We need a tracked remote-control mower for our hire fleet: councils and landscapers cutting embankments where nobody should be walking. It cuts a 750 mm swath. It has to work on 30 degree slopes in any direction, and stay put there if the signal drops or someone hits stop. Give me at least 2.5 km/h, control from 100 m, and a cutting height the operator can change from 30 to 120 mm without going near the machine. Our customers are away from mains power all day, so 45 minutes of hard mowing between refills, and a refill has to be quick. If the cutter won't run, the hirer must still be able to drive the machine off the bank.

It travels in a trailer bay 1,500 mm wide and 1,300 mm long, and it goes under guard rails, so keep it below 650 mm high. No more than 270 kg, for the ramps. Plan on 300 a year.

Hirers are hard on things. They'll drive it into posts at full speed, ground it on ridges and mow over stones, and the next one gets it the same afternoon. It lives in wet grass, dust and rain, in up to 35 °C, and we hose it down when it comes back. Our mechanics have hand tools and a hoist, and they should be able to get the whole cutting unit out without stripping the running gear. Blade stopping time and thrown objects have to meet ISO 5395.

# The design

## What a 30 degree bank asks for

I work with 230 kg, or 2,256 N. The pieces as drawn come to about 254 kg with fuel and cables, which adds 10% to every load worked out from this weight.

- **Climbing:** 2,256 × sin 30° = 1,128 N, plus about 195 N of rolling drag (a tenth of the load on the ground).
- **Ridge:** grounded on one pair of end wheels, each of them carries 1,128 N. I allow three times that for shock.
- **Post:** 230 kg at 3 km/h carries 80 J.
- **Tipping:** even with the centre of mass 350 mm up, its line moves only 350 × tan 30° = 202 mm. The end axles stand 367 mm from the middle and the track edges 652 mm.

## Where the cutter goes and what powers it

| Choice | Alternative | Why it loses |
|---|---|---|
| Cutter between the tracks | Cutter ahead of them | 927 mm of track plus a 750 mm circle is 1,677 mm; the bay is 1,300 |
| Petrol engine on the cutter | Battery only | 5.3 kW for the cutter and 1.4 kW for the tracks take 5 kWh in 45 minutes, and there is no mains to recharge from |
| Electric track motors, generator and buffer batteries | Hydrostatic drive from the engine | A dead engine strands it on the bank |
| Deck on four parallel cranks | Deck hinged at its tail | 120 mm at the cutter, 515 mm from the hinge, tilts the cut by 13 degrees |

The price of the first choice is that the tracks run outside the cut: 277 mm stays uncut beside a wall.

The track motors lie across the machine over the deck's tail. The tail therefore narrows to 660 mm, to rise between the reducers.

## Track drive

The sprocket has 11 teeth at 57 mm pitch, so it moves 0.627 m a turn: 3.0 km/h at 80 rpm. The track pulls at a radius of 0.1 m.

- **Need:** (1,128 + 195) / 2 × 0.1 = 66 N·m a side. Scrubbing round in a turn adds 0.7 × 1,954 N × 735 / (4 × 1,164) × 0.1 = 22 N·m.
- **Motor and reducer:** 900 W through 40:1 gives 91 N·m continuously and 180 N·m at peak.
- **Key, 8 × 7 × 56:** 100 MPa at 180 N·m.
- **Outer reducer bearing:** 1,800 N × 114 / 50 = 4.1 kN, and somewhat more with the track's pretension; a 30 × 62 × 16 ball bearing bears about 11 kN at rest.
- **Supply:** 66 N·m at 80 rpm is 553 W a side, or 1.4 kW for both at 80% efficiency. The generator gives 1.5 kW. At 254 kg the tracks take 1,530 W, so 30 W of that and the other 60 W of loads draw on the batteries.

The track wraps only 70 degrees of the sprocket, about two teeth. At peak torque the 12 degree flanks push it outward with 1,800 × tan 12° = 380 N, so it can jump if it runs slack. Screws at both end axles set the tension.

Downhill, the slope puts (1,128 - 195) N × 0.84 m/s = 780 W into the tracks. At 70% efficiency, lower than uphill because the gears are driven backwards, the motors return about 550 W. Some 60 W goes to other loads and the rest to resistors under the electrical box. A single 500 W one would have almost no margin, and none at 254 kg, so two of 2 ohms and 500 W each share it in parallel. The front one hangs only 9 mm from the motors, so the test of braking heat must cover what it does to them.

## Frame against the ridge

The rear leg takes 1,128 × 557 / 340 = 1,850 N, 98 mm outboard: 181 N·m. A 40 × 40 × 3 tube sees about 37 MPa, or 112 MPa with shock, so S235 will do.

The track beam is a 5 mm S355 channel with windows for wheels and sprocket. The moment peaks at the rear leg, where a window cuts the back: the two 70 mm webs alone see 245 N·m / 8,170 mm³ = 30 MPa, or 90 MPa with shock.

## Bumper against the post

The deck swings forward as it sinks, until its front is 677 mm ahead of the machine's middle. A bumper close to the hood, with its face at 581 mm, would leave the post to the deck. The face therefore stands at 750 mm, 73 mm ahead of the lowest deck.

The worst hit is midway between the arms, which stand 1,048 mm apart. The 30 × 30 × 2 tube gives way at 4 × 800 N·m / 1.048 m = 3,050 N. At 254 kg the hit carries 88 J. If the machine only rolls, this takes 88 J / 3,050 N = 29 mm, and 6 mm more for the tube's own spring. Of these 35 mm, 23 stay, so a second hit in the same place reaches 58 mm. In line with an arm the tube can't give like this.

A hirer who holds the stick forward keeps the tracks pushing, with up to 0.7 × 2,492 N = 1,740 N. Only 1,310 N is then left to stop the machine. With the 19 J that the tube stores as a spring, the first hit takes (88 + 19) J / 1,310 N = 82 mm, 9 more than there are, so the tube must be stouter. One of 40 × 40 × 3 in S355 gives way at 4 × 2,000 N·m / 1.048 m = 7,630 N: 21 mm for the first hit and 33 with a second, for 2 kg more.

## Lifting the deck

Each crank has 95 mm to the deck and 57 mm to a long link. One actuator a side pushes the link. Its 70 mm stroke gives 20 to 140 mm of cut with the deck's weight on the springs.

The worst case is the lowest cut, nose down on 30 degrees, where the load closes those springs solid. The actuator's lever has shrunk to 22 mm; the deck's is 85 mm. With deck, engine and fuel at about 98 kg, that is 480 × 85 / 22 = 1,850 N a side. A 200 N gas spring with a 37 mm lever relieves 340 N of it, which leaves 1,510 N, and rather more on the heavier side. The actuator gives 2,000 N.

Springs on both sides of the push rod's trunnion let the link move up to 4.5 mm each way along the rod in a bump. An actuator stalled at 2,400 N and the gas spring put (2,400 + 200) / 2 = 1.3 kN on each crank pivot, or about 1.4 kN with the deck's share. The pivots overhang the rail by 33 mm, so this bends a 12 mm pin to about 270 MPa, too much for S235, so these pins are quenched 42CrMo4.

The actuators have no position sensors. If the sides drift apart, running to an end stop levels them.

## Cutter and generator

At 2,450 rpm the tips run at 96 m/s. Two blades swing on hardened bushes and fold back when they hit a stone. Each pulls with about 0.5 kg × 0.285 m × 257² = 9 kN, or 110 MPa if its M12 bolt took it all.

The engine's 28 N·m is 7.2 kW. The generator takes up to about 1.9 kW through one A-section belt, 125 to 80 mm, inside the engine bed. The engine has an oil pump for the slopes.

## Making 300 a year

| Pieces | Material | Process and what it asks |
|---|---|---|
| Rails, legs, posts, cage | S235 tube | Saw, bend, weld; pivot holes reamed after welding |
| Bumper | S355 tube | Bent on a 90 mm radius |
| Track beams, motor plates, blade carrier | S355, 5 to 8 mm | Laser; beams folded |
| Deck, cranks, links | S235, 2 to 8 mm | Laser, fold, roll, weld |
| Hood, electrical box, fan cowls | DC01, 1.5 and 2 mm | Laser, fold, roll, weld |
| Wheels, sprockets | Ductile iron | Sand-cast with 2 degrees of draft, then turned |
| Axles, hub, most pins | C45 | Turned, zinc plated |
| Blades, blade bushes | 42CrMo4 | Hardened to 44 HRC |
| Skirt, tail curtain | Rubber belting | Die-cut |

Engine, gearmotors, generator, actuators, tracks, bearings and all electrics but the relay boards are bought.

## Stops and moving leads

The stop button cuts one supply that feeds the main contactor, controller enable, track brakes and relays. Its second contact shuts the fuel valve. The brakes close without current. If the signal drops, the controller stops and brakes the motors, and all relays drop.

Only the engine loom and the generator lead cross from frame to deck. The loom has a loop between two clips, because the deck moves 79 mm down and 41 mm up from a 99 mm cut.

## Building and servicing it

Weld and coat frame and deck; fit box electrics, gearmotors, wheels and cranks; build up the deck with engine, generator and cutter; raise it and pin it; fit links and actuators; then tracks, lid and bumper.

For service, the loom is unplugged and unclipped, the generator's lead is undone at its terminal box, and the deck comes off four pins with the tracks in place. It must be let down on to blocks before a pin is pulled; the hoist then lifts the machine off it, and nobody reaches underneath.

## Check against the brief

| Target | Verdict |
|---|---|
| 750 mm cut | Met |
| Cut 30 to 120 mm, set remotely | Met as drawn: 20 to 140. Clutch, skids and chains will hang on the lift too, and each kilogram adds 19 N a side to the 1,510 N, so its force must be checked again |
| 30 degrees | Straight climb met, 73 of 91 N·m at 254 kg; a turn takes 97 and calls on the 180 N·m peak; grip, engine oiling, motor and resistor heat to be tested |
| Holding still | To be tested, both on stop and with the signal lost; each brake needs 1.6 N·m at the motor |
| 2.5 km/h | Met: 3.0 |
| 1,300 × 1,500 × 650 mm | Met: 1,222, 1,304, 559 |
| 270 kg | About 254 estimated, before clutch, skids, chains and the stouter bumper tube; to be weighed |
| 45 minutes | 7.2 kW at 0.35 kg/kWh burns 3.4 l/h, so 3.6 l should last 63 on the level; to be tested. Missed with the right side 30 degrees downhill: the tap sits 80 mm left of the tank's middle, about 1.8 l lies below its reach, and the rest lasts some 30. The tank needs a pickup that follows the fuel. A refill is poured through a 40 mm neck; how quick that is has to be timed |
| 100 m control | To be tested; the aerial stands outside the steel lid |
| Drive off without the cutter | Met with charged batteries: half of their 480 Wh climbs for 9 minutes |
| Posts | Missed between the arms: the bumper leads the lowest deck by 73 mm, but a full-speed hit with the tracks still pushing takes 82. It needs the stouter tube, and its bends, arms and sockets have to be checked for that. A bent bumper comes off with four bolts. A hit in line with an arm is to be tested, and so is one on the outer 47 mm of a track, which the bumper doesn't cover |
| Ridges and stones | Missed: the frame bears the load, but no skids guard deck and blades. Steel ones must; their depth and the load on the cranks have to be worked out |
| Blade stopping time | Missed: no blade brake or clutch, about 10 s of run-on expected. The cutter needs a clutch with a brake that closes without current, below the belt pulley so that the generator keeps turning. Room for it must be made: only 44 mm lie between that pulley and the blade carrier |
| Thrown objects | Missed: only rubber closes front and tail, and chains must back it. Their link size, their spacing and a place clear of the blades have to be worked out, and the whole then tested |
| Rain, dust, 35 °C | To be tested |
| Hosing down | To be tested; wire guards alone would let the jet into the box fans, so each has a steel cowl open only downwards. Its mouth is 97 × 46 mm, about 4,500 mm² against the 5,100 mm² that the fan's blades sweep, so cooling is to be tested with it |
| Cutting unit out with hand tools and hoist | Met: four pins, two leads |

The clutch, skids, chains, stouter bumper tube and fuel pickup aren't in the model below. Next:

1. Blade stop, stone guard and the test of braking heat: release waits for them.
2. Underside, bumper tube, fuel pickup, and the tests of bumper and fan cowls: release waits for them too, as the brief asks for them.
3. Lift force: to be checked once clutch, skids and chains are chosen, and before release.

design.py (build123d, millimetres) builds the pieces and their assembly, and ends with product, the parts list, where each made piece names the folder of its shop programs. Its other words: bodies: what moves as one, the first standing still; joins: how the copies of a body hold; joints: a tree, each at 0 in the pose drawn; loops: pins that close a linkage; couples: gears, screws, belts and cables; cables: drawn only; order: each copy with the way it comes from, and how far; show: about six seconds of the product at work; yearly: how many are made in a year; spec: the ratings, loads, sizes and flows of such a product; drives: what moves each axis. Part 1 of 4:

FILE: design.py
"""Tracked remote-control slope mower, 750 mm cut. x forward, y to its left, z up; the deck stands at 99 mm cutting height."""
from functools import cache
from math import acos, asin, atan2, cos, degrees, dist, pi, radians, sin, sqrt, tan

from build123d import *


SIDES = (-1, 1)  # right, left: copies are numbered in this order
CUT = Mode.SUBTRACT
UP, DOWN, FORE, AFT = (0, 0, 1), (0, 0, -1), (1, 0, 0), (-1, 0, 0)
CLEAR = {3: 3.4, 4: 4.5, 5: 5.5, 6: 6.6, 8: 9, 10: 11, 12: 13}  # clearance holes
PITCH = {3: 0.5, 4: 0.7, 5: 0.8, 6: 1, 8: 1.25, 10: 1.5, 12: 1.75}
# A screw with no lock nut, jam nut or wedge washer is set with medium threadlocker
WEDGE_T, WEDGE = 2.5, {8: (8.7, 16.6), 10: (10.7, 21)}  # wedge-locking washer pairs: bore, outside

# Tube sections: width, height, wall, corner radius
TUBE = 30
CAGE_TUBE = (TUBE, TUBE, 2, 3)
FRAME_TUBE = (40, 40, 3, 4)
RAIL_TUBE = (40, 80, 3, 4)
RIB_TUBE = (40, 40, 2, 3)
POST_TUBE = (40, 30, 2, 3)
STAND_TUBE = (40, 20, 2, 3)
SOCKET_TUBE = (40, 40, 4, 5)
ARM_BAR = (TUBE, TUBE, 0, 1)  # solid
PLUG_CAP = 3

# Chassis
INNER_Y = 464  # inner faces of rails and hoops
RAIL_OUT = INNER_Y + RAIL_TUBE[0]
RAIL_Y = (INNER_Y + RAIL_OUT) / 2
RAIL_REAR, RAIL_FRONT, RAIL_TOP = -170, 511, 304
RAIL_BOTTOM = RAIL_TOP - RAIL_TUBE[1]
FRONT_MEMBER = (484, 264)
LEG_X, LEG_Z = (RAIL_REAR + FRAME_TUBE[0] / 2, 190), 98
CLIP_BOLT = (360, 251)
CRUSH_D, CRUSH_WALL, CRUSH_L = 10, 1.5, RAIL_TUBE[0] - RAIL_TUBE[2]  # keeps that bolt from squeezing the rail

# Cage, on the centre line of its tube
HOOP_Y, HOOP_R = INNER_Y + TUBE / 2, 60
HOOP_FRONT, HOOP_REAR, HOOP_TOP, HOOP_END = 496, -455, 543, 254
ROOF_FRONT, ROOF_REAR, NOSE_SLOPE, TAIL_SLOPE = 277, -222, 24, 16
HOOP_LINE = [(HOOP_FRONT, RAIL_TOP), (HOOP_FRONT, HOOP_TOP - (HOOP_FRONT - ROOF_FRONT) * tan(radians(NOSE_SLOPE))), (ROOF_FRONT, HOOP_TOP),
             (ROOF_REAR, HOOP_TOP), (HOOP_REAR, HOOP_TOP - (ROOF_REAR - HOOP_REAR) * tan(radians(TAIL_SLOPE))), (HOOP_REAR, HOOP_END)]
ROOF_TUBE_X = (261, -186)
FOOT_X, FOOT_Z = (HOOP_REAR + TUBE / 2, -310), HOOP_END + TUBE / 2

# Hood
SKIN_T, SKIN_R = 1.5, 2
HOOD_LINE = [(HOOP_FRONT - 18, RAIL_TOP), (HOOP_FRONT, RAIL_TOP), (HOOP_FRONT, 439), (468, 467), (ROOF_TUBE_X[0] + TUBE / 2 + 0.6, 554)]
GRILLE_Z, GRILLE_H, GRILLE_W, GRILLE_PITCH, GRILLE_SLOTS = 372, 96, 6, 12, 36
LAMP_Y, LAMP_Z, LAMP_D, LAMP_THREAD = 272, 370, 74, 60

# Bumper
BUMPER_X, BUMPER_Z, BUMPER_HALF, BUMPER_R, BUMPER_BEND, BUMPER_TAIL = 735, 278, 508, 90, 60, 10  # ahead of the deck even at its lowest
SOCKET_X, SOCKET_L, SOCKET_PITCH = 460, 94, 35
SOCKET_Y, SOCKET_Z = RAIL_OUT + SOCKET_TUBE[0] / 2, BUMPER_Z + (SOCKET_TUBE[1] - TUBE) / 2 - SOCKET_TUBE[2]  # the arm is drawn down on the socket's floor
SOCKET_HOLES = [(k * SOCKET_PITCH, 0) for k in (-1, 0, 1)]
ARM_FROM, ARM_TO, ARM_MITRE = 410, BUMPER_X - 18.5, 12

# Electrical box
BOX_REAR, BOX_FRONT, BOX_HALF, BOX_Z, BOX_END_T = -465, -263, 440, 308, 2
BOX_FLOOR = BOX_Z + SKIN_T
LID_TOP, LID_RIDGE, LID_REAR, LID_SLOPE, LID_HALF, LID_LIP = 538, -350, -472, 18, 455, 22
HINGE_Z, HINGE_Y, HINGE_SIZE, HINGE_HOLES, HINGE_T, HINGE_BARREL = 492, 250, 50, 30, 6, 13
LID_OPEN, CLINCH = 98, (6.4, 8.7, 2)  # open, it leans on the roof tube; self-clinching M5 nut: hole, body, height
WINDOW_U, WINDOW_W, WINDOW_Y = 60, 34, (-345, -58)  # u runs down the lid's slope from its ridge
STOP_U, STOP_HOLE, STOP_DISC_T = 35, 22.3, 0.5
PANEL_DEPTH, PANEL_U, PANEL_Y, PANEL_LIP = 4.3, 24, (-364, -39), 34
GASKET_GAP, GASKET_W, GASKET_T = 4, 10, 4  # foam round the window, which the latched lid squeezes by 30%
HINGE_SEAL = (16, 2, 876)  # covers the slit along the hinge from inside
PANEL_SCREWS, PANEL_SCREW_Z, PANEL_SET = (-335, -70), 476, 1.5  # slots set the latch to the lid
DRAIN_D, DRAINS = 8, [(x, s * 420) for x in (-430, -284) for s in SIDES]  # one in each corner, for any slope
AERIAL_Y, AERIAL_H = -272, 28  # it stands out through the window, above the lid's ridge
LATCH_Y, METER_Y, ROCKER_Y, BUTTON_Y, PILOT_Y = -305, -230, -165, -120, -85
LATCH_THREAD, METER_CUT, ROCKER_CUT, BUTTON_THREAD = 12, (22, 46), (13, 19.4), 16
FAN_AT, FAN_SIZE, FAN_HOLES, FAN_BORE, FAN_T = (-381, 414), 92, 82.5, 88, 25
COWL = (50, 62, 48)  # radius, foot below the fan's middle, and depth, which stays within the hoop
GLAND_THREAD, GLAND_BORE = 25, 17
GLAND_AT = [(-380, 455), (-400, 410), (-400, 365), (380, 455), (400, 410), (325, 410)]  # y, z. Each side: motor, small leads, then engine or generator
WING_Z = (330, 416)  # the end wall reaches forward to the post
CHARGE_AT, CHARGE_HOLES = (-214, 360), 40
BATTERY, BATTERY_AT = (77, 181, 167), (-364, 50)  # two side by side
CONTROLLER, CONTROLLER_AT, CONTROLLER_HOLES = (150, 200, 55), (-365, 300), (100, 170)
# On the controller's top: supply studs; sockets for the brake resistors, the run rail and the radio; a terminal block for each motor
SUPPLY_STUDS, SIGNAL_SOCKETS, MOTOR_TERMINALS = [(20, -88), (60, -88)], [(-47, -88), (-15, -88), (-40, -60)], [(35, -40), (35, 80)]
CONTROLLER_FAN, RECEIVER_AT, TERMINAL_H = (-38, 45), (-40, -20), 12
RESISTOR, RESISTOR_X, RESISTOR_FEET, RESISTOR_GAP = (54, 335, 28), (-412, -328), 316, 8  # two hang in the open under the box, with room for a socket on the battery nuts between them
RESISTOR_SPACER, RESISTOR_SCREW_L = (15, 5.3, 25), 35  # outside, bore, length: stainless spacers keep its heat from the floor and the batteries
RESISTOR_Z = BOX_Z - RESISTOR_SPACER[2]
GROMMET_AT, GROMMET = (RESISTOR_X[0], 190), (6, 10, 15)  # bore, wall hole, flange
CONTACTOR_AT, FUSE_AT, GENERATOR_FUSE_AT, UNIT_HOLES = (-350, -295), (-350, -355), (-350, -392), 56
FUSE_BLOCKS_AT = [(-330, -252), (-318, -64)]  # live and switched
CONTACTOR, FUSE, FUSE_BLOCK = (44, 44, 66, 12), (66, 26, 26, 22), (70, 30, 30, 27)  # length, width, height, studs from the middle
STUD_H, FUSE_WAYS, FUSE_PITCH = 12, 4, 9
BOARD, BOARD_HOLES, BOARD_AT, STANDOFF_H = (100, 72, 1.6), (92, 64), [(-345, -120), (-345, -196)], 20
BOARD_SUPPLY, BOARD_RADIO, BOARD_CONTACTS = (-43, 0), (-10, 32), [(43, 13), (43, -13)]  # its terminals
BAR_W, BAR_T, BAR_PAST, BATTERY_ROD_L = 25, 4, 12, 192
NEST_RIM, NEST_T, NEST_PLAY = 5, 4, 0.4  # frames that locate the batteries

# Track units
TRACK_Y, TRACK_W, TRACK_LINKS = 582, 140, 36
CARCASS, TREAD, CORD = 12, 12, 6  # the cords lie CORD under the inner face
TREAD_BLOCK = [(12, 63), (3, 65), (-3, 47), (-16, 40), (-15, 29), (-5, 28), (-1, 15), (9, 17), (6, 38)]
TREAD_PHASE = 0.25
HORN_Y, HORN, HORN_H = 23, (22, 14), 18
BAND, POCKET, POCKET_SLIT = 3, (30, 20, 13), 2  # a window between two steel links takes a tooth; mud leaves by a slit in its skin
WHEEL_X, WHEEL_R, WHEEL_W, WHEEL_RIM, WHEEL_WEB = (-367, -92, 134, 368), 72, 28, 8, 8
WHEEL_Z = WHEEL_R + CARCASS + TREAD
WHEEL_HUB_D, WHEEL_HUB_L, WHEEL_EYE, DRAFT = 60, 48, 40, 2
BEARING, COLLAR, CIRCLIP = (20, 47, 14), (26, 8), (49.5, 1.75)  # 6204 and its DIN 472 ring
AXLE_SEAT, WHEEL_SEAT = BEARING[0] - 0.02, BEARING[1] - 0.02  # the axle stands still: g6, and N7 in the wheel
BEAM_W, BEAM_T, BEAM_R, BEAM_TOP, BEAM_BOTTOM, BEAM_PAST, BEAM_WINDOW = 80, 5, 7.5, 132, 62, 34, (144, 36)
BEAM_IN, BEAM_INSIDE = TRACK_Y - BEAM_W / 2, BEAM_W - 2 * BEAM_T
DIAPHRAGM_X = (LEG_X[0] - (FRAME_TUBE[0] + BEAM_T) / 2, LEG_X[1] + (FRAME_TUBE[0] + BEAM_T) / 2)  # tie both webs together at the outriggers
AXLE_L, AXLE_TAP = BEAM_INSIDE - 1, 22
SPACER_D, SPACER_WALL, SPACER_L = 25, 2, (BEAM_INSIDE - COLLAR[1]) / 2 - BEARING[2] - 0.1  # the bolts clamp webs, spacers and inner rings
TAKE_UP = ((-14, 8), (-26, 14))  # travel of the rear and the front axle
AXLE_WASHER, IDLER_SPACER_T, EYE_T, EYE_BOLT_L = (26, 5), 10, 12, 130
TENSION_X, TENSION_LUG = (-275, 285), (30, 29, 6)
TENSION_OFF = IDLER_SPACER_T + EYE_T / 2  # room for the lug's weld and a ring spanner
SPROCKET_AT, SPROCKET_R, SPROCKET_TEETH = (-242, 238), 94, 11  # its teeth pass over the beam as it goes on
TOOTH_H, TOOTH_ROOT, TOOTH_FLANK = 12, 26, 12  # at 180 N m the flanks lift the track with 380 N, about what friction holds
SPROCKET_W, SPROCKET_HUB, SPROCKET_WINDOWS, SPROCKET_WINDOW = 16, (50, 64), 5, (56, 36)
DRIVE_SHAFT, DRIVE_KEY, END_WASHER_T = 25, (8, 7, 56), 6  # DIN 6885 key, 100 MPa at peak torque
MOTOR_PLATE_T, MOTOR_PLATE_X, MOTOR_PLATE_Z = 6, (-365, -125), (150, 316)
MOTOR_RIB, MOTOR_RIB_AT = (150, 38, 14), [(RAIL_REAR + 24, RAIL_TOP), (RAIL_REAR, 156)]  # length, depth at root and tip: on the rail, and at the leg
MOTOR_FACE = INNER_Y - MOTOR_PLATE_T
REDUCER_D, REDUCER_NOSE, REDUCER_PCD, REDUCER_SCREWS, REDUCER_RATIO = 126, 80, 108, 6, 40
MOTOR_D, MOTOR_OFFSET, MOTOR_FROM, MOTOR_TO, BRAKE_TO = 96, 22, -110, -320, -370
MOTOR_SOCKET, MOTOR_PLUG_L = (MOTOR_OFFSET + MOTOR_D / 2 + 8, 0, -208), 36

# Deck lift
PIVOT_X, PIVOT_Z, LINK_ARM, DECK_ARM = (-15, 342), 290, 57, (-95, 5)
LINK_Z = PIVOT_Z + LINK_ARM
LIFT_Y, LINK_W, LINK_T, LINK_ABOVE, LINK_BELOW, LINK_PAST = 438, 48, 3, 21, 15, 18
CRANK_Y, CRANK_T, CRANK_GAP, CRANK_R = 431, 4, 10, (16, 13)
CRANK_SLOTS, CRANK_SLOT_W = [((-72, 5), (-24, 2)), ((-52, 21), (-18, 24))], 7
PIN_D, PIN_PLAY, END_PLAY, PIN_TAIL, BUSH_D, BUSH_L = 12, 0.05, 0.6, 3.2, 14, 15
HUB_D, HUB_L, PIVOT_HUB_Y = 20, 41, 420
PIVOT_HUB_L, LEAD_IN = INNER_Y - PIVOT_HUB_Y - 0.5, 0.8
CLIPS = {12: (9, 18.5, 1.1), 8: (6, 12, 0.7)}  # DIN 6799 by pin: groove, outside, thickness
POST_X, POST_Z = -171, (270, 428)
POST_FRONT = POST_X + POST_TUBE[1] / 2
ACTUATOR_X, ACTUATOR_Z, ACTUATOR_EYE, ACTUATOR_PIN = -141, 396, 14, 8
# With the deck's weight on the rod springs the stroke gives 20 to 140 mm cutting height. At the lowest it leaves room for the springs
# to close solid, with the link clear of the pivot hubs and the deck within the actuators' force nose down on 45 degrees
ACTUATOR_CLOSED, LIFT_RANGE, ACTUATOR_FORCE = 175, [-43, 27], 2000
ACTUATOR_REACH = ACTUATOR_CLOSED - LIFT_RANGE[0]
LUG_T, FORK_GAP = 4, ACTUATOR_EYE + 1
TRUNNION_X, TRUNNION_D, TRUNNION_GAP, TRUNNION_LUG_W = 127, 18, 26, 52
ROD_D, RAM_D, WASHER_T, SPRING_D, SPRING_WIRE, SPRING_L = 12, 20, 2.5, 23, 4.5, 36
SPRING_FREE, SPRING_COILS = 39, 4  # 165 N/mm; a bump closes it solid at 1240 N and 890 MPa, which it bears
SPRING_X = (TRUNNION_X - TRUNNION_D / 2 - WASHER_T - SPRING_L, TRUNNION_X + TRUNNION_D / 2 + WASHER_T)
ROD_NUT_X = SPRING_X[1] + SPRING_L + WASHER_T
ROD_IN, ROD_THREAD = 18, 24  # screwed so far into the actuator's rod
ROD_X = ACTUATOR_X + ACTUATOR_REACH - ROD_IN
ROD_L = ROD_NUT_X + 17 - ROD_X
STRUT_FOOT, STRUT_HEAD, STRUT_Y, STRUT_EYE = (35, 290), (255, 350), 450.5, (8, 6)
BOSS_D, BOSS_SPIGOT, BOSS_L = 14, 10, 12  # carries the thread for the strut's foot
BOSS_OUT = INNER_Y - (LIFT_Y + LINK_W / 2 - LINK_T)
STRUT_L = dist(STRUT_FOOT, STRUT_HEAD)

# Deck
DECK_TOP, DECK_T, DECK_BOTTOM, HANGER_T, HANGER_W = 160, 3, 94, 8, 40
DECK_UNDER, DECK_HALF = DECK_TOP - DECK_T, CRANK_Y - HANGER_T / 2
DECK_REAR, DECK_SHOULDER, DECK_TAIL, DECK_TAPER = -420, -140, 330, 30  # the clippings leave by the open tail, 140 behind the blades
DECK_KNEE = DECK_SHOULDER - (DECK_HALF - DECK_TAIL) * tan(radians(DECK_TAPER))
BOW_X, BOW_R, BOW_Z = -161, 783, (135, 194)  # centre and inner radius of the round front
BOW_ANGLE = degrees(asin(DECK_HALF / BOW_R))
DECK_CORNER = BOW_X + sqrt(BOW_R**2 - DECK_HALF**2)
SKIRT_T, SKIRT_BOTTOM, SKIRT_ANGLE, SKIRT_SLIT = 4, 82, 33.6, (2, 82)  # it laps the ends of the side walls
SKIRT_BOLTS, SKIRT_PITCH, SKIRT_BOLT_Z = 11, 6.3, 182
TAIL_Z, CURTAIN_BOLTS, CURTAIN_PITCH, CURTAIN_BOLT_Z = (148, 186), 7, 102, 174  # a strip across the tail carries its rubber curtain
RIB_X = (-30, PIVOT_X[1] + DECK_ARM[0])  # tubes carry the engine bed across to the side walls
BED_T, BED_R, BED_HALF, BED_H, BED_X = 6, 8, 130, RIB_TUBE[1], (-195, RIB_X[1] - RIB_TUBE[0] / 2)  # the belt runs inside it
ENGINE_X, ENGINE_Z, ENGINE_PCD, ENGINE_PILOT = 95, DECK_TOP + BED_H, 254, 66
CRANKSHAFT, CRANK_OUT = 25.4, 80.2  # the standard vertical shaft, 1 inch by 3 5/32
CRANK_KEY, CRANK_THREAD = (6.35, 6.35, 50), (11.11, 1.27)  # 1/4 inch key, 7/16-20 UNF
EXHAUST_AT, EXHAUST_D, EXHAUST_HOLE = (265, -155), 38, 46  # blows down through the deck, where the blades' wind thins and cools it
PULLEY_D, BELT_CENTRES, BELT_Z, PULLEY_W = (125, 80), 210, 178, 20  # pitch diameters on engine and generator
BELT_W, BELT_H, BELT_TOP, GROOVE_DEPTH, GROOVE_ANGLE = 13, 8, 3.3, 12, dict(zip(PULLEY_D, (38, 34)))  # section A
BELT_SHIFT = (-25, 19)  # the generator slides back to take up the belt, and forward to fit it
RECESS_D, RECESS_H = 27, 6  # hides the generator pulley's screw
GENERATOR_X, GENERATOR_EARS, GENERATOR_SHAFT, GENERATOR_KEY = ENGINE_X - BELT_CENTRES, 88, 17, (5, 5, 12)
GENERATOR_D, GENERATOR_H, GENERATOR_SLOT, GENERATOR_LEAD = 136, 130, 26, (-48, 60, 76)
HATCHES = [((-188, -56), 56), ((-8, 198), 104)]  # in the deck plate, for pulleys, belt and engine bolts: from and to, half width
GUARD_X, GUARD_HALF, GUARD_T = (-204, 214), 155, 2  # shuts both hatches, and leaves 1 round the hub
GUARD_SCREWS = [(x, s * 144) for x in (-188, 20, 198) for s in SIDES]
CUT_D, BLADE_Z, BLADE_W, BLADE_T, BLADE_PIVOT = 750, 99, 70, 5, 215  # each blade swings back on its pivot when it strikes
BLADE_STEP = (38, 12, 20)  # start, height and angle: the bolt's head stays above the cut
WING, WING_ROOT, BLADE_R, SCALLOP = (52, 30, 22), 20, 12, (30, 26, 8)  # wing: length, width, angle; scallop: length, depth, radius
EDGE_L, EDGE_ANGLE = 80, 25
BLADE_BUSH, BLADE_PLAY = (20, 32, 3), 0.4  # journal, collar and its thickness
CARRIER_W, CARRIER_T, BLADE_HUB_D, DRIVE_SCREW_X, CENTRE_WASHER = 70, 8, 80, 28, (36, 5)
CARRIER_Z, BUSH_Z = BLADE_Z + BLADE_STEP[1] + BLADE_T + BLADE_PLAY, BLADE_Z + BLADE_STEP[1] - BLADE_BUSH[2]
BLADE_HUB_Z, PULLEY_TOP = CARRIER_Z + CARRIER_T, BELT_Z + PULLEY_W / 2
TANK_X, TANK_Z, TANK, TANK_SCREWS, STAND_Y, STAND_PLATE = -122, 414, (176, 238), (45, 138), BED_HALF + STAND_TUBE[1] / 2, (136, 36, 6)
THROTTLE_Z, THROTTLE_HOLES, DRIVER_HOLE = 362, 30, 11
STARTER_BATTERY, STARTER_AT, TRAY = (151, 98, 95), (-90, -340), (72, 152, 78)
STARTER_FUSE_AT = (40, -300)
TRAY_TOP = DECK_TOP + TRAY[2]

# Engine loom: its service loop arches over the starter battery, from a clip on the right actuator post to one on the right tank post
LOOM_CLIP_Z, LOOM_TILT = (400, 265), 60  # on frame and deck; both clips point the loop upward
LOOM_RISE, LOOM_CREST, LOOM_BEND = (125, 60), (-130, -290, 465), 25  # the loop's corners beyond the clips and between them; radius of the fixed bends
P_CLIP_W, P_CLIP_T, P_CLIP_R, CABLE_EYE, LOOM_EYE = 14, 1.5, 4.5, 14, 16  # band, tab, the eye's radius, and each clip's eye from its screw
TAPPING_SCREW, TAPPING_PILOT = (4.8, 13, 9.5, 3.5), 4  # thread, length, head and its height; hole in a 2 mm steel wall


# ---- Places ----

def facing(at, way, x_dir=None):
    return Location(Plane(at, x_dir=x_dir, z_dir=way))


def outward(s, x, y, z, x_dir=FORE):
    """On side s, with the piece's z pointing away from the middle."""
    return facing((x, s * y, z), (0, s, 0), x_dir)


def inward(s, x, y, z, x_dir=FORE):
    return facing((x, s * y, z), (0, -s, 0), x_dir)


def standing(x, y, z):
    """A plate's outline as seen from the right side."""
    return facing((x, y, z), (0, -1, 0), FORE)


def on_lid(u, y, depth=0):
    """On the lid's slope, or depth below it."""
    return Pos(LID_RIDGE, y, LID_TOP) * Rot(0, -LID_SLOPE, 0) * Pos(-u, 0, -depth)


def lid_height(x, depth=0):
    return LID_TOP - (LID_RIDGE - x) * tan(radians(LID_SLOPE)) - depth / cos(radians(LID_SLOPE))


def polar(r, angle):
    return r * cos(radians(angle)), r * sin(radians(angle))


def corners(a, b, at=(0, 0)):
    return [(at[0] + i * a / 2, at[1] + j * b / 2) for i in SIDES for j in SIDES]


def feet(*places):
    return [(x + s * UNIT_HOLES / 2, y) for x, y in places for s in SIDES]


SKIRT_ANGLES = [(k - (SKIRT_BOLTS - 1) / 2) * SKIRT_PITCH for k in range(SKIRT_BOLTS)]
CURTAIN_YS = [(k - (CURTAIN_BOLTS - 1) / 2) * CURTAIN_PITCH for k in range(CURTAIN_BOLTS)]
ENGINE_BOLTS = [polar(ENGINE_PCD / 2, a) for a in (45, 135, 225, 315)]
REDUCER_BOLTS = [polar(REDUCER_PCD / 2, k * 360 / REDUCER_SCREWS) for k in range(REDUCER_SCREWS)]
HOLD_DOWN = {"box": BATTERY[0] + BAR_PAST, "deck": STARTER_BATTERY[1] / 2 + BAR_PAST}
FLOOR_SCREWS = corners(*CONTROLLER_HOLES, CONTROLLER_AT) + feet(CONTACTOR_AT, FUSE_AT, GENERATOR_FUSE_AT, *FUSE_BLOCKS_AT)
RESISTOR_SCREWS = [(x, s * RESISTOR_FEET / 2) for x in RESISTOR_X for s in SIDES]
STANDOFFS = [p for at in BOARD_AT for p in corners(*BOARD_HOLES, at)]
HINGE_SCREWS = [(s * HINGE_Y + k * HINGE_HOLES / 2) for s in SIDES for k in SIDES]


# ---- Features that many pieces share; some work on the part being built, others return a section or a piece ----

def rod(d, start, end, mode=Mode.ADD):
    with Locations(Plane(start, z_dir=Vector(end) - Vector(start))):
        Cylinder(d / 2, dist(start, end), align=(Align.CENTER, Align.CENTER, Align.MIN), mode=mode)


def disc(d, low, high, at=((0, 0),), mode=Mode.ADD):
    with Locations(*[(x, y, (low + high) / 2) for x, y in at]):
        Cylinder(d / 2, high - low, mode=mode)


def block(xs, ys, zs, r=0, mode=Mode.ADD):
    with BuildSketch(Plane.XY.offset(zs[0]), mode=Mode.PRIVATE) as plan:
        with Locations((sum(xs) / 2, sum(ys) / 2)):
            RectangleRounded(xs[1] - xs[0], ys[1] - ys[0], r) if r else Rectangle(xs[1] - xs[0], ys[1] - ys[0])
    extrude(plan.sketch, amount=zs[1] - zs[0], mode=mode)


def span(size, middle=0):
    return middle - size / 2, middle + size / 2


def holes(d, places):
    with Locations(*places):
        Circle(d / 2, mode=CUT)


def tube_section(w, h, wall, r):
    with BuildSketch() as section:
        RectangleRounded(w, h, r)
        if wall:
            RectangleRounded(w - 2 * wall, h - 2 * wall, r - wall, mode=CUT)
    return section.sketch


def folded(line, t, r):
    """The section of a folded sheet: line runs along one face, and the metal lies to its left."""
    ways = [atan2(b[1] - a[1], b[0] - a[0]) for a, b in zip(line, line[1:])]
    turns = [0, *((b - a + pi) % (2 * pi) - pi for a, b in zip(ways, ways[1:])), 0]
    back = [(x - t * sin(w + k / 2) / cos(k / 2), y + t * cos(w + k / 2) / cos(k / 2)) for (x, y), w, k in zip(line, [ways[0], *ways], turns)]
    with BuildSketch() as section:
        Polygon(*line, *back[::-1], align=None)
        for near, far, turn in zip(line[1:-1], back[1:-1], turns[1:-1]):
            for point, radius in ((near, r + t * (turn > 0)), (far, r + t * (turn < 0))):
                fillet(section.vertices().sort_by_distance((*point, 0))[0], radius)
    return section.sketch


def belted(circles):
    """Tangent points round circles (x, y, r) that are listed counter-clockwise: for each, where a band meets and leaves it, as angles."""
    leave = [atan2(b[1] - a[1], b[0] - a[0]) - acos((a[2] - b[2]) / dist(a[:2], b[:2])) for a, b in zip(circles, circles[1:] + circles[:1])]
    return [(degrees(meet), degrees(meet + (go - meet) % (2 * pi))) for meet, go in zip(leave[-1:] + leave, leave)]


def wrapped(circles, grow=0):
    """The outline of a band drawn tight round the circles."""
    with BuildSketch() as outline:
        with BuildLine():
            arcs = [CenterArc((x, y), r + grow, a, b - a) for (x, y, r), (a, b) in zip(circles, belted(circles))]
            for first, second in zip(arcs, arcs[1:] + arcs[:1]):
                Line(first @ 1, second @ 0)
        make_face()
    return outline.sketch


def turned(profile):
    """A piece revolved about z from points (radius, z)."""
    with BuildPart() as piece:
        with BuildSketch(Plane.XZ):
            Polygon(*profile, align=None)
        revolve(axis=Axis.Z)
    return piece.part


def sawn(section, start, end, mitre=0):
    """Tube along x, its width along y; the far end is mitred."""
    with BuildPart() as tube:
        extrude(Plane.YZ.offset(start) * tube_section(*section), amount=end - start + section[0] * bool(mitre))
        if mitre:
            split(bisect_by=Plane((end, 0, 0), z_dir=(*polar(1, -mitre), 0)), keep=Keep.BOTTOM)
    return tube.part


def keyway(shaft, key, hub_depth, zs):
    block((0, shaft / 2 + hub_depth), span(key[0]), zs, mode=CUT)


def key_seat(shaft, key, z):
    """The key's pocket in a shaft along z, on its +x side."""
    with BuildSketch(Plane.YZ.offset(shaft / 2 - key[1] * 0.57), mode=Mode.PRIVATE) as seat:
        with Locations((0, z)):
            SlotOverall(key[2], key[0], rotation=90)
    extrude(seat.sketch, amount=key[1], mode=CUT)


# ---- Chassis and cage: MIG-welded in a jig, then powder coated ----

def rail(s):
    middle = (RAIL_TOP + RAIL_BOTTOM) / 2
    with BuildPart() as tube:
        add(sawn(RAIL_TUBE, RAIL_REAR, RAIL_FRONT))
        for d, (x, z) in [*((PIN_D, (x, PIVOT_Z)) for x in PIVOT_X), (CLEAR[6], CLIP_BOLT)]:
            rod(d, (x, -RAIL_TUBE[0], z - middle), (x, RAIL_TUBE[0], z - middle), CUT)
        for d, (x, z) in ((BOSS_SPIGOT + 0.1, STRUT_FOOT), (CRUSH_D + 0.1, CLIP_BOLT)):  # inner wall only
            rod(d, (x, 0, z - middle), (x, -s * RAIL_TUBE[0], z - middle), CUT)
        with Locations(*[outward(s, x, RAIL_TUBE[0] / 2, PIVOT_Z - middle) for x in PIVOT_X]):
            CounterSinkHole(PIN_D / 2, PIN_D / 2 + LEAD_IN, RAIL_TUBE[2], counter_sink_angle=90)
    return tube.part


def make_right_rail():
    return rail(-1)


def make_left_rail():
    return rail(1)


def make_crush_tube():
    with BuildPart() as tube:
        disc(CRUSH_D, 0, CRUSH_L)
        disc(CRUSH_D - 2 * CRUSH_WALL, 0, CRUSH_L, mode=CUT)
    return tube.part


BOSS_PROFILE = [(3, 0), (BOSS_D / 2, 0), (BOSS_D / 2, BOSS_OUT), (BOSS_SPIGOT / 2, BOSS_OUT), (BOSS_SPIGOT / 2, BOSS_L), (3, BOSS_L)]


def make_strut_boss():
    return turned(BOSS_PROFILE)


def make_front_member():
    return sawn(FRAME_TUBE, -INNER_Y, INNER_Y)


def make_cross_tube():
    return sawn(CAGE_TUBE, -INNER_Y, INNER_Y)


def make_leg():
    return sawn(FRAME_TUBE, LEG_Z - RAIL_BOTTOM, 0, 45)


def make_outrigger():
    return sawn(FRAME_TUBE, RAIL_Y - BEAM_IN, 0, 45)


def make_hoop_foot():
    return sawn(CAGE_TUBE, *FOOT_X)


def make_hoop():
    with BuildPart() as hoop:
        with BuildLine(Plane.XZ) as line:
            FilletPolyline(*HOOP_LINE, radius=HOOP_R)
        sweep(Pos(HOOP_FRONT, 0, RAIL_TOP) * tube_section(*CAGE_TUBE), path=line.wire())
    return hoop.part


def make_post():
    with BuildPart() as post:
        add(sawn(POST_TUBE, *POST_Z))
        rod(TAPPING_PILOT, (LOOM_CLIP_Z[0], 0, 0), (LOOM_CLIP_Z[0], POST_TUBE[0], 0), CUT)  # inner wall only
    return post.part


def make_motor_plate():
    (rear, front), (low, high) = ([v - at for v in pair] for pair, at in zip((MOTOR_PLATE_X, MOTOR_PLATE_Z), SPROCKET_AT))
    foot = FOOT_Z - SPROCKET_AT[1]
    with BuildPart() as plate:
        with BuildSketch() as outline:
            Polygon((rear, foot - 11), (rear + 40, low), (front, low), (front, high), (rear + 64, high), (rear, foot + 11), align=None)
            fillet(outline.vertices(), 8)
            Circle(REDUCER_NOSE / 2 + 0.15, mode=CUT)
            holes(CLEAR[8], [(v, u) for u, v in REDUCER_BOLTS])
        extrude(amount=MOTOR_PLATE_T / 2, both=True)
    return plate.part


def make_motor_rib():
    """Two of them make a channel of each motor plate."""
    length, root, tip = MOTOR_RIB
    with BuildPart() as rib:
        with BuildSketch() as outline:
            Polygon((0, 0), (0, root), (-length / 2, root), (-length, tip), (-length, 0), align=None)
            fillet([v for v in outline.vertices() if v.X < 0 < v.Y], 6)
        extrude(amount=MOTOR_PLATE_T / 2, both=True)
    return rib.part


def make_track_beam():
    xs = WHEEL_X[0] - BEAM_PAST, WHEEL_X[-1] + BEAM_PAST
    top, bottom, half = BEAM_TOP - WHEEL_Z, BEAM_BOTTOM - WHEEL_Z, BEAM_W / 2
    with BuildPart() as beam:
        extrude(Plane.YZ.offset(xs[0]) * folded([(half, bottom), (half, top), (-half, top), (-half, bottom)], BEAM_T, BEAM_R), amount=xs[1] - xs[0], dir=FORE)
        fillet(beam.edges().filter_by(Axis.Y).group_by(Axis.Z)[0], 25)
        with BuildSketch(Plane.XZ):  # the end axles slide
            holes_at = [(x, 0) for x in WHEEL_X[1:-1]]
            with Locations(*holes_at):
                Circle(CLEAR[10] / 2)
            for x, (back, forth) in zip((WHEEL_X[0], WHEEL_X[-1]), TAKE_UP):
                SlotCenterPoint((x + (back + forth) / 2, 0), (x + forth, 0), CLEAR[10])
        extrude(amount=BEAM_W, both=True, mode=CUT)
        with BuildSketch(Plane.XY.offset(top)):  # windows for wheels and sprocket
            with Locations(*holes_at):
                RectangleRounded(*BEAM_WINDOW, 10)
            for end, reach in ((xs[0], SPROCKET_AT[0] + 60 - xs[0]), (xs[1], BEAM_PAST - TAKE_UP[1][0] + BEAM_WINDOW[0] / 2)):
                with Locations((end, 0)):
                    RectangleRounded(2 * reach, BEAM_WINDOW[1], 10)
        extrude(amount=-BEAM_T, mode=CUT)
    return beam.part


def bulkhead(w, h, r, t):
    """A plate that fits inside a channel; it hangs from the origin."""
    with BuildPart() as plate:
        with BuildSketch() as outline:
            Rectangle(w, h, align=(Align.CENTER, Align.MAX))
            fillet(outline.vertices().group_by(Axis.Y)[-1], r + 0.5)
        extrude(amount=t / 2, both=True)
    return plate.part


def make_diaphragm():
    return bulkhead(BEAM_INSIDE, BEAM_TOP - BEAM_BOTTOM - 2 * BEAM_T, BEAM_R, BEAM_T)


def make_tension_lug():
    w, h, t = TENSION_LUG
    with BuildPart() as lug:
        with BuildSketch() as outline:
            Rectangle(h, w, align=(Align.MIN, Align.CENTER))
            fillet(outline.vertices().group_by(Axis.X)[-1], 4)
            SlotCenterPoint((h, 0), (TENSION_OFF, 0), CLEAR[10], mode=CUT)
        extrude(amount=t / 2, both=True)
    return lug.part


def ear(reach, w, r, hole, t):
    """A lug with its hole at the origin and its foot reach below."""
    with BuildPart() as lug:
        with BuildSketch():
            add(wrapped([(0, 0, r), (2 - w / 2, -reach - 2, 2), (w / 2 - 2, -reach - 2, 2)]))
            split(bisect_by=Plane.XZ.offset(reach), keep=Keep.BOTTOM)
            Circle(hole / 2, mode=CUT)
        extrude(amount=t / 2, both=True)
    return lug.part


def make_actuator_lug():
    return ear(ACTUATOR_X - POST_FRONT, 34, 11, ACTUATOR_PIN + 0.2, LUG_T)


def make_hood():
    with BuildPart() as hood:
        extrude(Plane.XZ * folded(HOOD_LINE, SKIN_T, SKIN_R), amount=INNER_Y, both=True)
        with BuildSketch(Plane.YZ.offset(HOOP_FRONT)):
            with Locations((0, GRILLE_Z)), GridLocations(GRILLE_PITCH, 0, GRILLE_SLOTS, 1):
                SlotOverall(GRILLE_H, GRILLE_W, rotation=90)
            with Locations(*[(s * LAMP_Y, LAMP_Z) for s in SIDES]):
                Circle(LAMP_THREAD / 2 + 0.25)
        extrude(amount=-SKIN_T, mode=CUT)
    return hood.part


def make_bumper():
    reach = BUMPER_R * tan(radians(BUMPER_BEND / 2))
    dy, dx = polar(reach + BUMPER_TAIL, BUMPER_BEND)
    with BuildPart() as bumper:
        with BuildLine() as line:
            FilletPolyline((-dx, -BUMPER_HALF - reach - dy), (0, -BUMPER_HALF - reach), (0, BUMPER_HALF + reach), (-dx, BUMPER_HALF + reach + dy),
                           radius=BUMPER_R)
        sweep(bumper_end(-1) * tube_section(*CAGE_TUBE), path=line.wire())
    return bumper.part


def bumper_end(s):
    along, back = polar(1, BUMPER_BEND)
    return facing((-BUMPER_R * (1 - along) - BUMPER_TAIL * back, s * (BUMPER_HALF + BUMPER_R * back + BUMPER_TAIL * along), 0), (-back, s * along, 0), UP)


def make_bumper_arm():
    with BuildPart() as arm:
        add(sawn(ARM_BAR, ARM_FROM - SOCKET_X, ARM_TO - SOCKET_X, ARM_MITRE))
        disc(10, -TUBE, TUBE, SOCKET_HOLES, CUT)  # tapped
    return arm.part


def make_bumper_socket():
    with BuildPart() as socket:
        add(sawn(SOCKET_TUBE, *span(SOCKET_L)))
        disc(CLEAR[10], -SOCKET_TUBE[1], SOCKET_TUBE[1], SOCKET_HOLES, CUT)
    return socket.part


# ---- Electrical box ----

def make_box():
    line = [(BOX_REAR, lid_height(BOX_REAR, SKIN_T)), (BOX_REAR, BOX_Z), (BOX_FRONT - SKIN_T, BOX_Z), (BOX_FRONT - SKIN_T, BOX_Z + LID_LIP)]
    with BuildPart() as box:
        extrude(Plane.XZ * folded(line, SKIN_T, SKIN_R), amount=BOX_HALF, both=True)
        disc(CLEAR[5], BOX_Z, BOX_FLOOR, FLOOR_SCREWS + RESISTOR_SCREWS, CUT)
        disc(GROMMET[1], BOX_Z, BOX_FLOOR, [GROMMET_AT], CUT)
        disc(4.2, BOX_Z, BOX_FLOOR, STANDOFFS, CUT)
        disc(CLEAR[6], BOX_Z, BOX_FLOOR, [(BATTERY_AT[0], BATTERY_AT[1] + s * HOLD_DOWN["box"]) for s in SIDES], CUT)
        disc(DRAIN_D, BOX_Z, BOX_FLOOR, DRAINS, CUT)
        with BuildSketch(Plane.YZ.offset(BOX_REAR)):
            with Locations(*[(y, PANEL_SCREW_Z) for y in PANEL_SCREWS]):
                SlotCenterToCenter(2 * PANEL_SET, CLEAR[5], rotation=90)
        extrude(amount=SKIN_T, mode=CUT)
    return box.part


def make_box_front():
    low = BOX_FLOOR + SKIN_R
    with BuildPart() as wall:
        with BuildSketch(Plane.YZ.offset(BOX_FRONT)):
            with Locations((0, low)):
                Rectangle(2 * BOX_HALF, HINGE_Z - 1 - low, align=(Align.CENTER, Align.MIN))
            holes(GLAND_THREAD + 0.3, GLAND_AT)
            holes(CLINCH[0], [(y, HINGE_Z - HINGE_HOLES / 2) for y in HINGE_SCREWS])
        extrude(amount=-SKIN_T)
    return wall.part


def make_box_end():
    top, post, gap = LID_TOP - SKIN_T - 1, POST_X - POST_TUBE[1] / 2, SKIN_T + 1
    with BuildPart() as end:
        with BuildSketch():
            Polygon((BOX_REAR, BOX_Z), (BOX_FRONT, BOX_Z), (post, WING_Z[0]), (post, WING_Z[1]), (BOX_FRONT, WING_Z[1]), (BOX_FRONT, HINGE_Z - 1),
                    (BOX_FRONT - 4, HINGE_Z - 1), (BOX_FRONT - 12, top), (LID_RIDGE, top), (BOX_REAR, lid_height(BOX_REAR, gap)), align=None)
            holes(FAN_BORE, [FAN_AT])
            holes(CLEAR[5], corners(FAN_HOLES, FAN_HOLES, FAN_AT) + [(CHARGE_AT[0] + s * CHARGE_HOLES / 2, CHARGE_AT[1]) for s in SIDES])
        extrude(amount=BOX_END_T / 2, both=True)
    return end.part


def make_lid():
    edge = lid_height(LID_REAR)
    line = [(BOX_FRONT, HINGE_Z + 1), (BOX_FRONT, LID_TOP), (LID_RIDGE, LID_TOP), (LID_REAR, edge), (LID_REAR, edge - LID_LIP)]
    with BuildPart() as lid:
        extrude(Plane.XZ * folded(line, SKIN_T, SKIN_R), amount=LID_HALF, both=True)
        with BuildSketch(Plane(on_lid(0, 0))):
            with Locations((-WINDOW_U, sum(WINDOW_Y) / 2)):
                RectangleRounded(WINDOW_W, WINDOW_Y[1] - WINDOW_Y[0], 2)
            with Locations((-STOP_U, 0)):
                Circle(STOP_HOLE / 2)
        extrude(amount=-SKIN_T, mode=CUT)
        for y in HINGE_SCREWS:
            rod(CLINCH[0], (BOX_FRONT, y, HINGE_Z + HINGE_HOLES / 2), (BOX_FRONT - SKIN_T, y, HINGE_Z + HINGE_HOLES / 2), CUT)
    return lid.part


def make_lid_end():
    rear, front, top = LID_REAR + SKIN_T, BOX_FRONT - SKIN_T, LID_TOP - SKIN_T
    ridge = LID_RIDGE + SKIN_T * tan(radians(LID_SLOPE / 2))
    with BuildPart() as end:
        with BuildSketch() as outline:
            Polygon((rear, lid_height(LID_REAR) - LID_LIP), (ridge, top - 14), (front, top - 14), (front, top), (ridge, top), (rear, lid_height(rear, SKIN_T)),
                    align=None)
            fillet(outline.vertices(), SKIN_R)
        extrude(amount=BOX_END_T / 2, both=True)
    return end.part


def make_fan_cowl():
    """x is up, and z points out of the box. Its ears lie on the fan guard's, under the two upper screws."""
    (r, foot, depth), hole = COWL, FAN_HOLES / 2
    ears = (GUARD_WIRE, GUARD_WIRE + SKIN_T)
    with BuildPart() as cowl:
        disc(2 * r, 0, depth)
        block((-foot, 0), span(2 * r), (0, depth))
        block(span(12, hole), span(2 * hole + 12), ears, 5)
        disc(2 * (r - SKIN_T), 0, depth - SKIN_T, mode=CUT)
        block((-foot - 1, 0), span(2 * (r - SKIN_T)), (0, depth - SKIN_T), mode=CUT)
        disc(CLEAR[5], *ears, [(hole, s * hole) for s in SIDES], CUT)
        with Locations((0, 0, GUARD_WIRE / 2)), PolarLocations(r, 2, -45, 180):  # notches for the guard's wires
            Box(4, 3, GUARD_WIRE, mode=CUT)
    return cowl.part


def make_switch_panel():
    wall, start = BOX_REAR + SKIN_T, on_lid(PANEL_U, 0, PANEL_DEPTH).position
    knee = lid_height(wall, PANEL_DEPTH)
    with BuildPart() as panel:
        extrude(Plane.XZ.offset(-PANEL_Y[0]) * folded([(start.X, start.Z), (wall, knee), (wall, knee - PANEL_LIP)], SKIN_T, SKIN_R),
                amount=PANEL_Y[1] - PANEL_Y[0], dir=(0, 1, 0))
        with BuildSketch(Plane(on_lid(WINDOW_U, 0, PANEL_DEPTH))):
            for y, d in ((LATCH_Y, LATCH_THREAD), *((y, BUTTON_THREAD) for y in (BUTTON_Y, PILOT_Y, AERIAL_Y))):
                with Locations((0, y)):
                    Circle(d / 2 + 0.1)
            for y, size in ((METER_Y, METER_CUT), (ROCKER_Y, ROCKER_CUT)):
                with Locations((0, y)):
                    Rectangle(*size)
        extrude(amount=-SKIN_T, mode=CUT)
        for y in PANEL_SCREWS:
            rod(CLINCH[0], (wall, y, PANEL_SCREW_Z), (wall + SKIN_T, y, PANEL_SCREW_Z), CUT)
    return panel.part


GASKET_INSIDE = (WINDOW_W + 2 * GASKET_GAP, WINDOW_Y[1] - WINDOW_Y[0] + 2 * GASKET_GAP)
GASKET_OUTSIDE = [size + 2 * GASKET_W for size in GASKET_INSIDE]


def make_panel_gasket():
    with BuildPart() as gasket:
        with BuildSketch():
            RectangleRounded(*GASKET_OUTSIDE, GASKET_GAP + GASKET_W)
            RectangleRounded(*GASKET_INSIDE, GASKET_GAP, mode=CUT)
        extrude(amount=GASKET_T)
    return gasket.part


def hold_down_bar(reach):
    with BuildPart() as bar:
        with BuildSketch():
            RectangleRounded(BAR_W, 2 * reach + 18, 6)
            holes(CLEAR[6], [(0, s * reach) for s in SIDES])
        extrude(amount=BAR_T)
    return bar.part


def make_battery_bar():
    return hold_down_bar(HOLD_DOWN["box"])


def make_starter_bar():
    return hold_down_bar(HOLD_DOWN["deck"])


def nest(w, length):
    with BuildPart() as frame:
        with BuildSketch():
            RectangleRounded(w + 2 * NEST_RIM, length + 2 * NEST_RIM, NEST_RIM + 2)
            RectangleRounded(w + 2 * NEST_PLAY, length + 2 * NEST_PLAY, 2, mode=CUT)
        extrude(amount=NEST_T)
    return frame.part


def make_battery_frame():
    return nest(BATTERY[1], 2 * BATTERY[0])


def make_starter_frame():
    return nest(*STARTER_BATTERY[:2])


def make_relay_board():
    with BuildPart() as board:
        with BuildSketch():
            Rectangle(*BOARD[:2])
            holes(3.2, corners(*BOARD_HOLES))
        extrude(amount=BOARD[2])
    return board.part


# ---- Running gear ----

def wheel_blank(stock=0):
    """The cast section, drafted from the parting at z = 0; stock is left on the rim and the hub's upper face."""
    lean, rim, hub, web = tan(radians(DRAFT)), WHEEL_W / 2, WHEEL_HUB_L / 2, WHEEL_WEB / 2
    eye, inner = WHEEL_EYE / 2 - stock - hub * lean * bool(stock), WHEEL_R - WHEEL_RIM
    half = lambda way, top: [(eye + top * lean * bool(stock), way * top), (WHEEL_HUB_D / 2 - top * lean, way * top), (WHEEL_HUB_D / 2 - web * lean, way * web),
                             (inner, way * web), (inner + (rim - web) * lean, way * rim), (WHEEL_R + stock, way * rim)]
    middle = [[(eye, 0)], [(WHEEL_R + stock + rim * lean, 0)]] if stock else [[], []]
    with BuildPart() as blank:
        with BuildSketch(Plane.XZ) as section:
            Polygon(*middle[0], *half(-1, hub), *middle[1], *half(1, hub + stock)[::-1], align=None)
            fillet([v for v in section.vertices() if abs(abs(v.Y) - web) < 0.01], 4)
        revolve(axis=Axis.Z)
    return blank.part


def make_wheel():
    seat, top = COLLAR[1] / 2 + BEARING[2], WHEEL_HUB_L / 2
    with BuildPart() as wheel:
        add(wheel_blank())
        disc(WHEEL_SEAT, -seat, top, mode=CUT)
        disc(CIRCLIP[0], seat, seat + CIRCLIP[1] + 0.1, mode=CUT)
        chamfer([e for e in wheel.edges().group_by(Axis.Z)[-1] if e.radius < BEARING[1] / 2 + 1], 0.8)
    return wheel.part


def make_axle():
    half, seat, collar = AXLE_L / 2, AXLE_SEAT / 2, COLLAR[1] / 2
    end = [(COLLAR[0] / 2, collar), (seat, collar), (seat, half - 1), (seat - 1, half), (0, half)]
    with BuildPart() as axle:
        add(turned([(r, -z) for r, z in end[::-1]] + end))
        disc(8.5, -half, half, mode=CUT)
        for low in (-half, half - AXLE_TAP):
            disc(10, low, low + AXLE_TAP, mode=CUT)
    return axle.part


def make_axle_spacer():
    with BuildPart() as spacer:
        disc(SPACER_D, 0, SPACER_L)
        disc(SPACER_D - 2 * SPACER_WALL, 0, SPACER_L, mode=CUT)
    return spacer.part


def thick_washer(t):
    with BuildPart() as washer:
        with BuildSketch():
            Circle(AXLE_WASHER[0] / 2)
            Circle(10.5 / 2, mode=CUT)
        extrude(amount=t)
    return washer.part


def make_axle_washer():
    return thick_washer(AXLE_WASHER[1])


def make_idler_spacer():
    return thick_washer(IDLER_SPACER_T)


def flanked(root, low, high):
    """Half widths of a tooth or its window at two heights over the root."""
    return [root / 2 - h * tan(radians(TOOTH_FLANK)) for h in (low, high)]


def sprocket_section(shrink):
    """The toothed outline with its windows, every edge moved in by shrink."""
    foot, tip = flanked(TOOTH_ROOT - 2 * shrink, -4, TOOTH_H)
    with BuildSketch() as section:
        Circle(SPROCKET_R - shrink)
        with PolarLocations(SPROCKET_R, SPROCKET_TEETH):
            Polygon((-4, -foot), (TOOTH_H - shrink, -tip), (TOOTH_H - shrink, tip), (-4, foot), align=None)
        with PolarLocations(SPROCKET_WINDOW[0], SPROCKET_WINDOWS):
            Circle(SPROCKET_WINDOW[1] / 2 + shrink, mode=CUT)
    return section.face()


def sprocket_blank(stock=0):
    lean, half, (hub_d, hub_l) = tan(radians(DRAFT)), SPROCKET_W / 2, SPROCKET_HUB
    wide, narrow = sprocket_section(0), sprocket_section(half * lean)
    with BuildPart() as blank:
        for way in SIDES:
            loft([Face(wide.outer_wire()), Pos(0, 0, way * half) * Face(narrow.outer_wire())], ruled=True)
        for way in SIDES:
            with Locations(Rot(90 - 90 * way, 0, 0)):
                Cone(hub_d / 2 + hub_l / 2 * lean, hub_d / 2 - stock * lean, hub_l / 2 + stock, align=(Align.CENTER, Align.CENTER, Align.MIN))
                with PolarLocations(SPROCKET_WINDOW[0], SPROCKET_WINDOWS):
                    Cone(SPROCKET_WINDOW[1] / 2, SPROCKET_WINDOW[1] / 2 + half * lean, half, align=(Align.CENTER, Align.CENTER, Align.MIN), mode=CUT)
        fillet([e for e in blank.edges().filter_by(GeomType.CIRCLE) if abs(abs(e.arc_center.Z) - half) < 0.01 and abs(e.radius - hub_d / 2) < 1], 4)
    return blank.part


def make_sprocket():
    with BuildPart() as sprocket:
        add(sprocket_blank())
        disc(DRIVE_SHAFT, *span(SPROCKET_HUB[1]), mode=CUT)
        chamfer([e for e in sprocket.edges().filter_by(GeomType.CIRCLE) if abs(e.radius - DRIVE_SHAFT / 2) < 0.01], 0.8)
        keyway(DRIVE_SHAFT, DRIVE_KEY, 3.3, span(SPROCKET_HUB[1]))
    return sprocket.part


TRACK_WHEELS = [(*SPROCKET_AT, SPROCKET_R), (WHEEL_X[0], WHEEL_Z, WHEEL_R), (WHEEL_X[-1], WHEEL_Z, WHEEL_R)]

def track_places(phase):
    """One place a link on the track's cord line, from the sprocket's top: x along the track, z out of it."""
    runs, angles = [], belted(TRACK_WHEELS)
    for k, ((x, z, r), (meet, leave)) in enumerate(zip(TRACK_WHEELS, angles)):
        after = TRACK_WHEELS[(k + 1) % 3]
        runs += [(x, z, r + CORD, meet, radians(leave - meet) * (r + CORD), True),
                 (x, z, r + CORD, leave, sqrt(dist((x, z), after[:2])**2 - (r - after[2])**2), False)]
    length, places = sum(run[4] for run in runs), []
    for link in range(TRACK_LINKS):
        s = (radians((90 - angles[0][0]) % 360) * runs[0][2] + (link + phase) * length / TRACK_LINKS) % length
        for x, z, r, angle, run, bent in runs:
            if s <= run:
                nx, nz = polar(1, angle + degrees(s / r) * bent)
                places.append(facing((x + r * nx - s * nz * (not bent), 0, z + r * nz + s * nx * (not bent)), (nx, 0, nz), (nz, 0, -nx)))
                break
            s -= run
    return places


def make_track():
    """Corded rubber with two staggered rows of forked blocks outside, and guide horns and drive pockets inside."""
    with BuildPart() as tread:
        with BuildSketch(Plane.XY.offset(CARCASS - CORD - 4)):
            Polygon(*TREAD_BLOCK, align=None)
            offset(amount=3, kind=Kind.INTERSECTION)
        extrude(amount=TREAD + 5, taper=7)
    with BuildPart() as horn:
        with BuildSketch(Plane.XY.offset(2 - CORD)):
            Rectangle(*HORN)
        extrude(amount=-HORN_H - 2, taper=8)
    mouth, floor = flanked(POCKET[0], -2, POCKET[2])
    with BuildPart() as pocket:
        with BuildSketch(Plane.XZ):
            Polygon((-mouth, -2), (mouth, -2), (floor, POCKET[2]), (-floor, POCKET[2]), align=None)
            Rectangle(POCKET_SLIT, CARCASS + BAND + 1, align=(Align.CENTER, Align.MIN))
        extrude(amount=POCKET[1] / 2, both=True)
    with BuildPart() as track:
        extrude(Plane.XZ * wrapped(TRACK_WHEELS, CARCASS), amount=TRACK_W / 2, both=True)
        extrude(Plane.XZ * wrapped(TRACK_WHEELS, CARCASS + BAND), amount=POCKET[1] / 2 + 1, both=True)
        add([place * turn * tread.part for turn, phase in ((Rot(0, 0, 0), TREAD_PHASE), (Rot(0, 0, 180), TREAD_PHASE + 0.5)) for place in track_places(phase)])
        extrude(Plane.XZ * wrapped(TRACK_WHEELS, CARCASS + TREAD), amount=TRACK_W, both=True, mode=Mode.INTERSECT)
        extrude(Plane.XZ * wrapped(TRACK_WHEELS), amount=TRACK_W, both=True, mode=CUT)
        add([place * Pos(0, s * HORN_Y, 0) * horn.part for place in track_places(0.5) for s in SIDES])
        add([place * Pos(0, 0, -CORD) * pocket.part for place in track_places(0)], mode=CUT)
    return track.part


# ---- Deck lift ----

def make_crank_plate():
    with BuildPart() as plate:
        with BuildSketch():
            add(wrapped([(0, 0, CRANK_R[0]), (0, LINK_ARM, CRANK_R[0]), (*DECK_ARM, CRANK_R[1])]))
            holes(HUB_D + 0.2, [(0, 0), (0, LINK_ARM)])
            holes(PIN_D + 0.15, [DECK_ARM])
            for a, b in CRANK_SLOTS:
                SlotCenterPoint(((a[0] + b[0]) / 2, (a[1] + b[1]) / 2), b, CRANK_SLOT_W, mode=CUT)
        extrude(amount=CRANK_T / 2, both=True)
    return plate.part


def bushed_hub(length):
    with BuildPart() as hub:
        disc(HUB_D, 0, length)
        disc(BUSH_D, 0, length, mode=CUT)
        chamfer(hub.edges().filter_by(GeomType.CIRCLE), 0.4)
    return hub.part


def make_crank_hub():
    return bushed_hub(HUB_L)


def make_pivot_hub():
    return bushed_hub(PIVOT_HUB_L)


def make_link():
    xs, half = (PIVOT_X[0] - LINK_PAST, PIVOT_X[1] + LINK_PAST), LINK_W / 2
    with BuildPart() as link:
        section = folded([(half, -LINK_BELOW), (half, LINK_ABOVE), (-half, LINK_ABOVE), (-half, -LINK_BELOW)], LINK_T, LINK_T)
        extrude(Plane.YZ.offset(xs[0]) * section, amount=xs[1] - xs[0], dir=FORE)
        fillet(link.edges().filter_by(Axis.Y).group_by(Axis.Z)[0], 10)
        for d, x, z in [*((PIN_D, x, 0) for x in PIVOT_X), (CLEAR[6], STRUT_HEAD[0], STRUT_HEAD[1] - LINK_Z)]:
            rod(d, (x, -LINK_W, z), (x, LINK_W, z), CUT)
    return link.part


def make_trunnion_lug():
    return ear(ACTUATOR_Z - LINK_Z - LINK_ABOVE, TRUNNION_LUG_W, 20, TRUNNION_D + 0.25, LUG_T)


def pin_profile(d, grip, head):
    """A headed pin with an E-clip's groove grip below its head."""
    r, (groove, _, t) = (d - PIN_PLAY) / 2, CLIPS[d]
    end = -grip - PIN_TAIL
    return [(0, head[1]), (head[0] / 2 - 0.8, head[1]), (head[0] / 2, head[1] - 0.8), (head[0] / 2, 0), (r, 0), (r, -grip), (groove / 2, -grip),
            (groove / 2, -grip - t - 0.1), (r, -grip - t - 0.1), (r, end + 0.8), (r - 0.8, end), (0, end)]


PINS = {"Pivot pin": (PIN_D, RAIL_OUT - PIVOT_HUB_Y + END_PLAY, (18, 3)), "Link pin": (PIN_D, LINK_W + END_PLAY, (18, 3)),
        "Deck pin": (PIN_D, CRANK_GAP + 2 * CRANK_T + END_PLAY, (17, 2)), "Actuator pin": (ACTUATOR_PIN, FORK_GAP + 2 * LUG_T + END_PLAY, (13, 3))}


def make_pivot_pin():
    return turned(pin_profile(*PINS["Pivot pin"]))


def make_link_pin():
    return turned(pin_profile(*PINS["Link pin"]))


def make_deck_pin():
    return turned(pin_profile(*PINS["Deck pin"]))


def make_actuator_pin():
    return turned(pin_profile(*PINS["Actuator pin"]))


TRUNNION_GRIP = TRUNNION_GAP / 2 + LUG_T + END_PLAY
TRUNNION_PROFILE = [(0, TRUNNION_GRIP + 3), (10.2, TRUNNION_GRIP + 3), (11, TRUNNION_GRIP + 2.2), (11, TRUNNION_GRIP), (TRUNNION_D / 2, TRUNNION_GRIP),
                    (TRUNNION_D / 2, -TRUNNION_GRIP - 2), (TRUNNION_D / 2 - 1, -TRUNNION_GRIP - 3), (0, -TRUNNION_GRIP - 3)]


def make_trunnion():
    with BuildPart() as trunnion:
        add(turned(TRUNNION_PROFILE))
        rod(ROD_D + 0.2, (-TRUNNION_D, 0, 0), (TRUNNION_D, 0, 0), CUT)
    return trunnion.part


PUSH_ROD_PROFILE = [(0, 0), (ROD_D / 2 - 1.2, 0), (ROD_D / 2, 1.2), (ROD_D / 2, ROD_L - 1.2), (ROD_D / 2 - 1.2, ROD_L), (0, ROD_L)]


def make_push_rod():
    return turned(PUSH_ROD_PROFILE)


def make_rod_spring():
    with BuildPart() as spring:
        disc(SPRING_D, 0, SPRING_L)
        disc(SPRING_D - 2 * SPRING_WIRE, 0, SPRING_L, mode=CUT)
    return spring.part


STRUT_SEAT = STRUT_Y - STRUT_EYE[1] / 2 - 0.2  # where the screw's head bears
STRUT_SLEEVE_L = INNER_Y - BOSS_OUT - STRUT_SEAT


def sleeve_profile():
    journal, r = STRUT_SLEEVE_L - STRUT_EYE[1] - 0.4, (STRUT_EYE[0] - 0.1) / 2
    return [(3.05, 0), (6, 0), (6, journal), (r, journal), (r, STRUT_SLEEVE_L), (3.05, STRUT_SLEEVE_L)]


def make_strut_sleeve():
    return turned(sleeve_profile())


# ---- Deck and cutter ----

DECK_SIDE = [(DECK_CORNER, DECK_HALF), (DECK_SHOULDER, DECK_HALF), (DECK_KNEE, DECK_TAIL), (DECK_REAR, DECK_TAIL)]
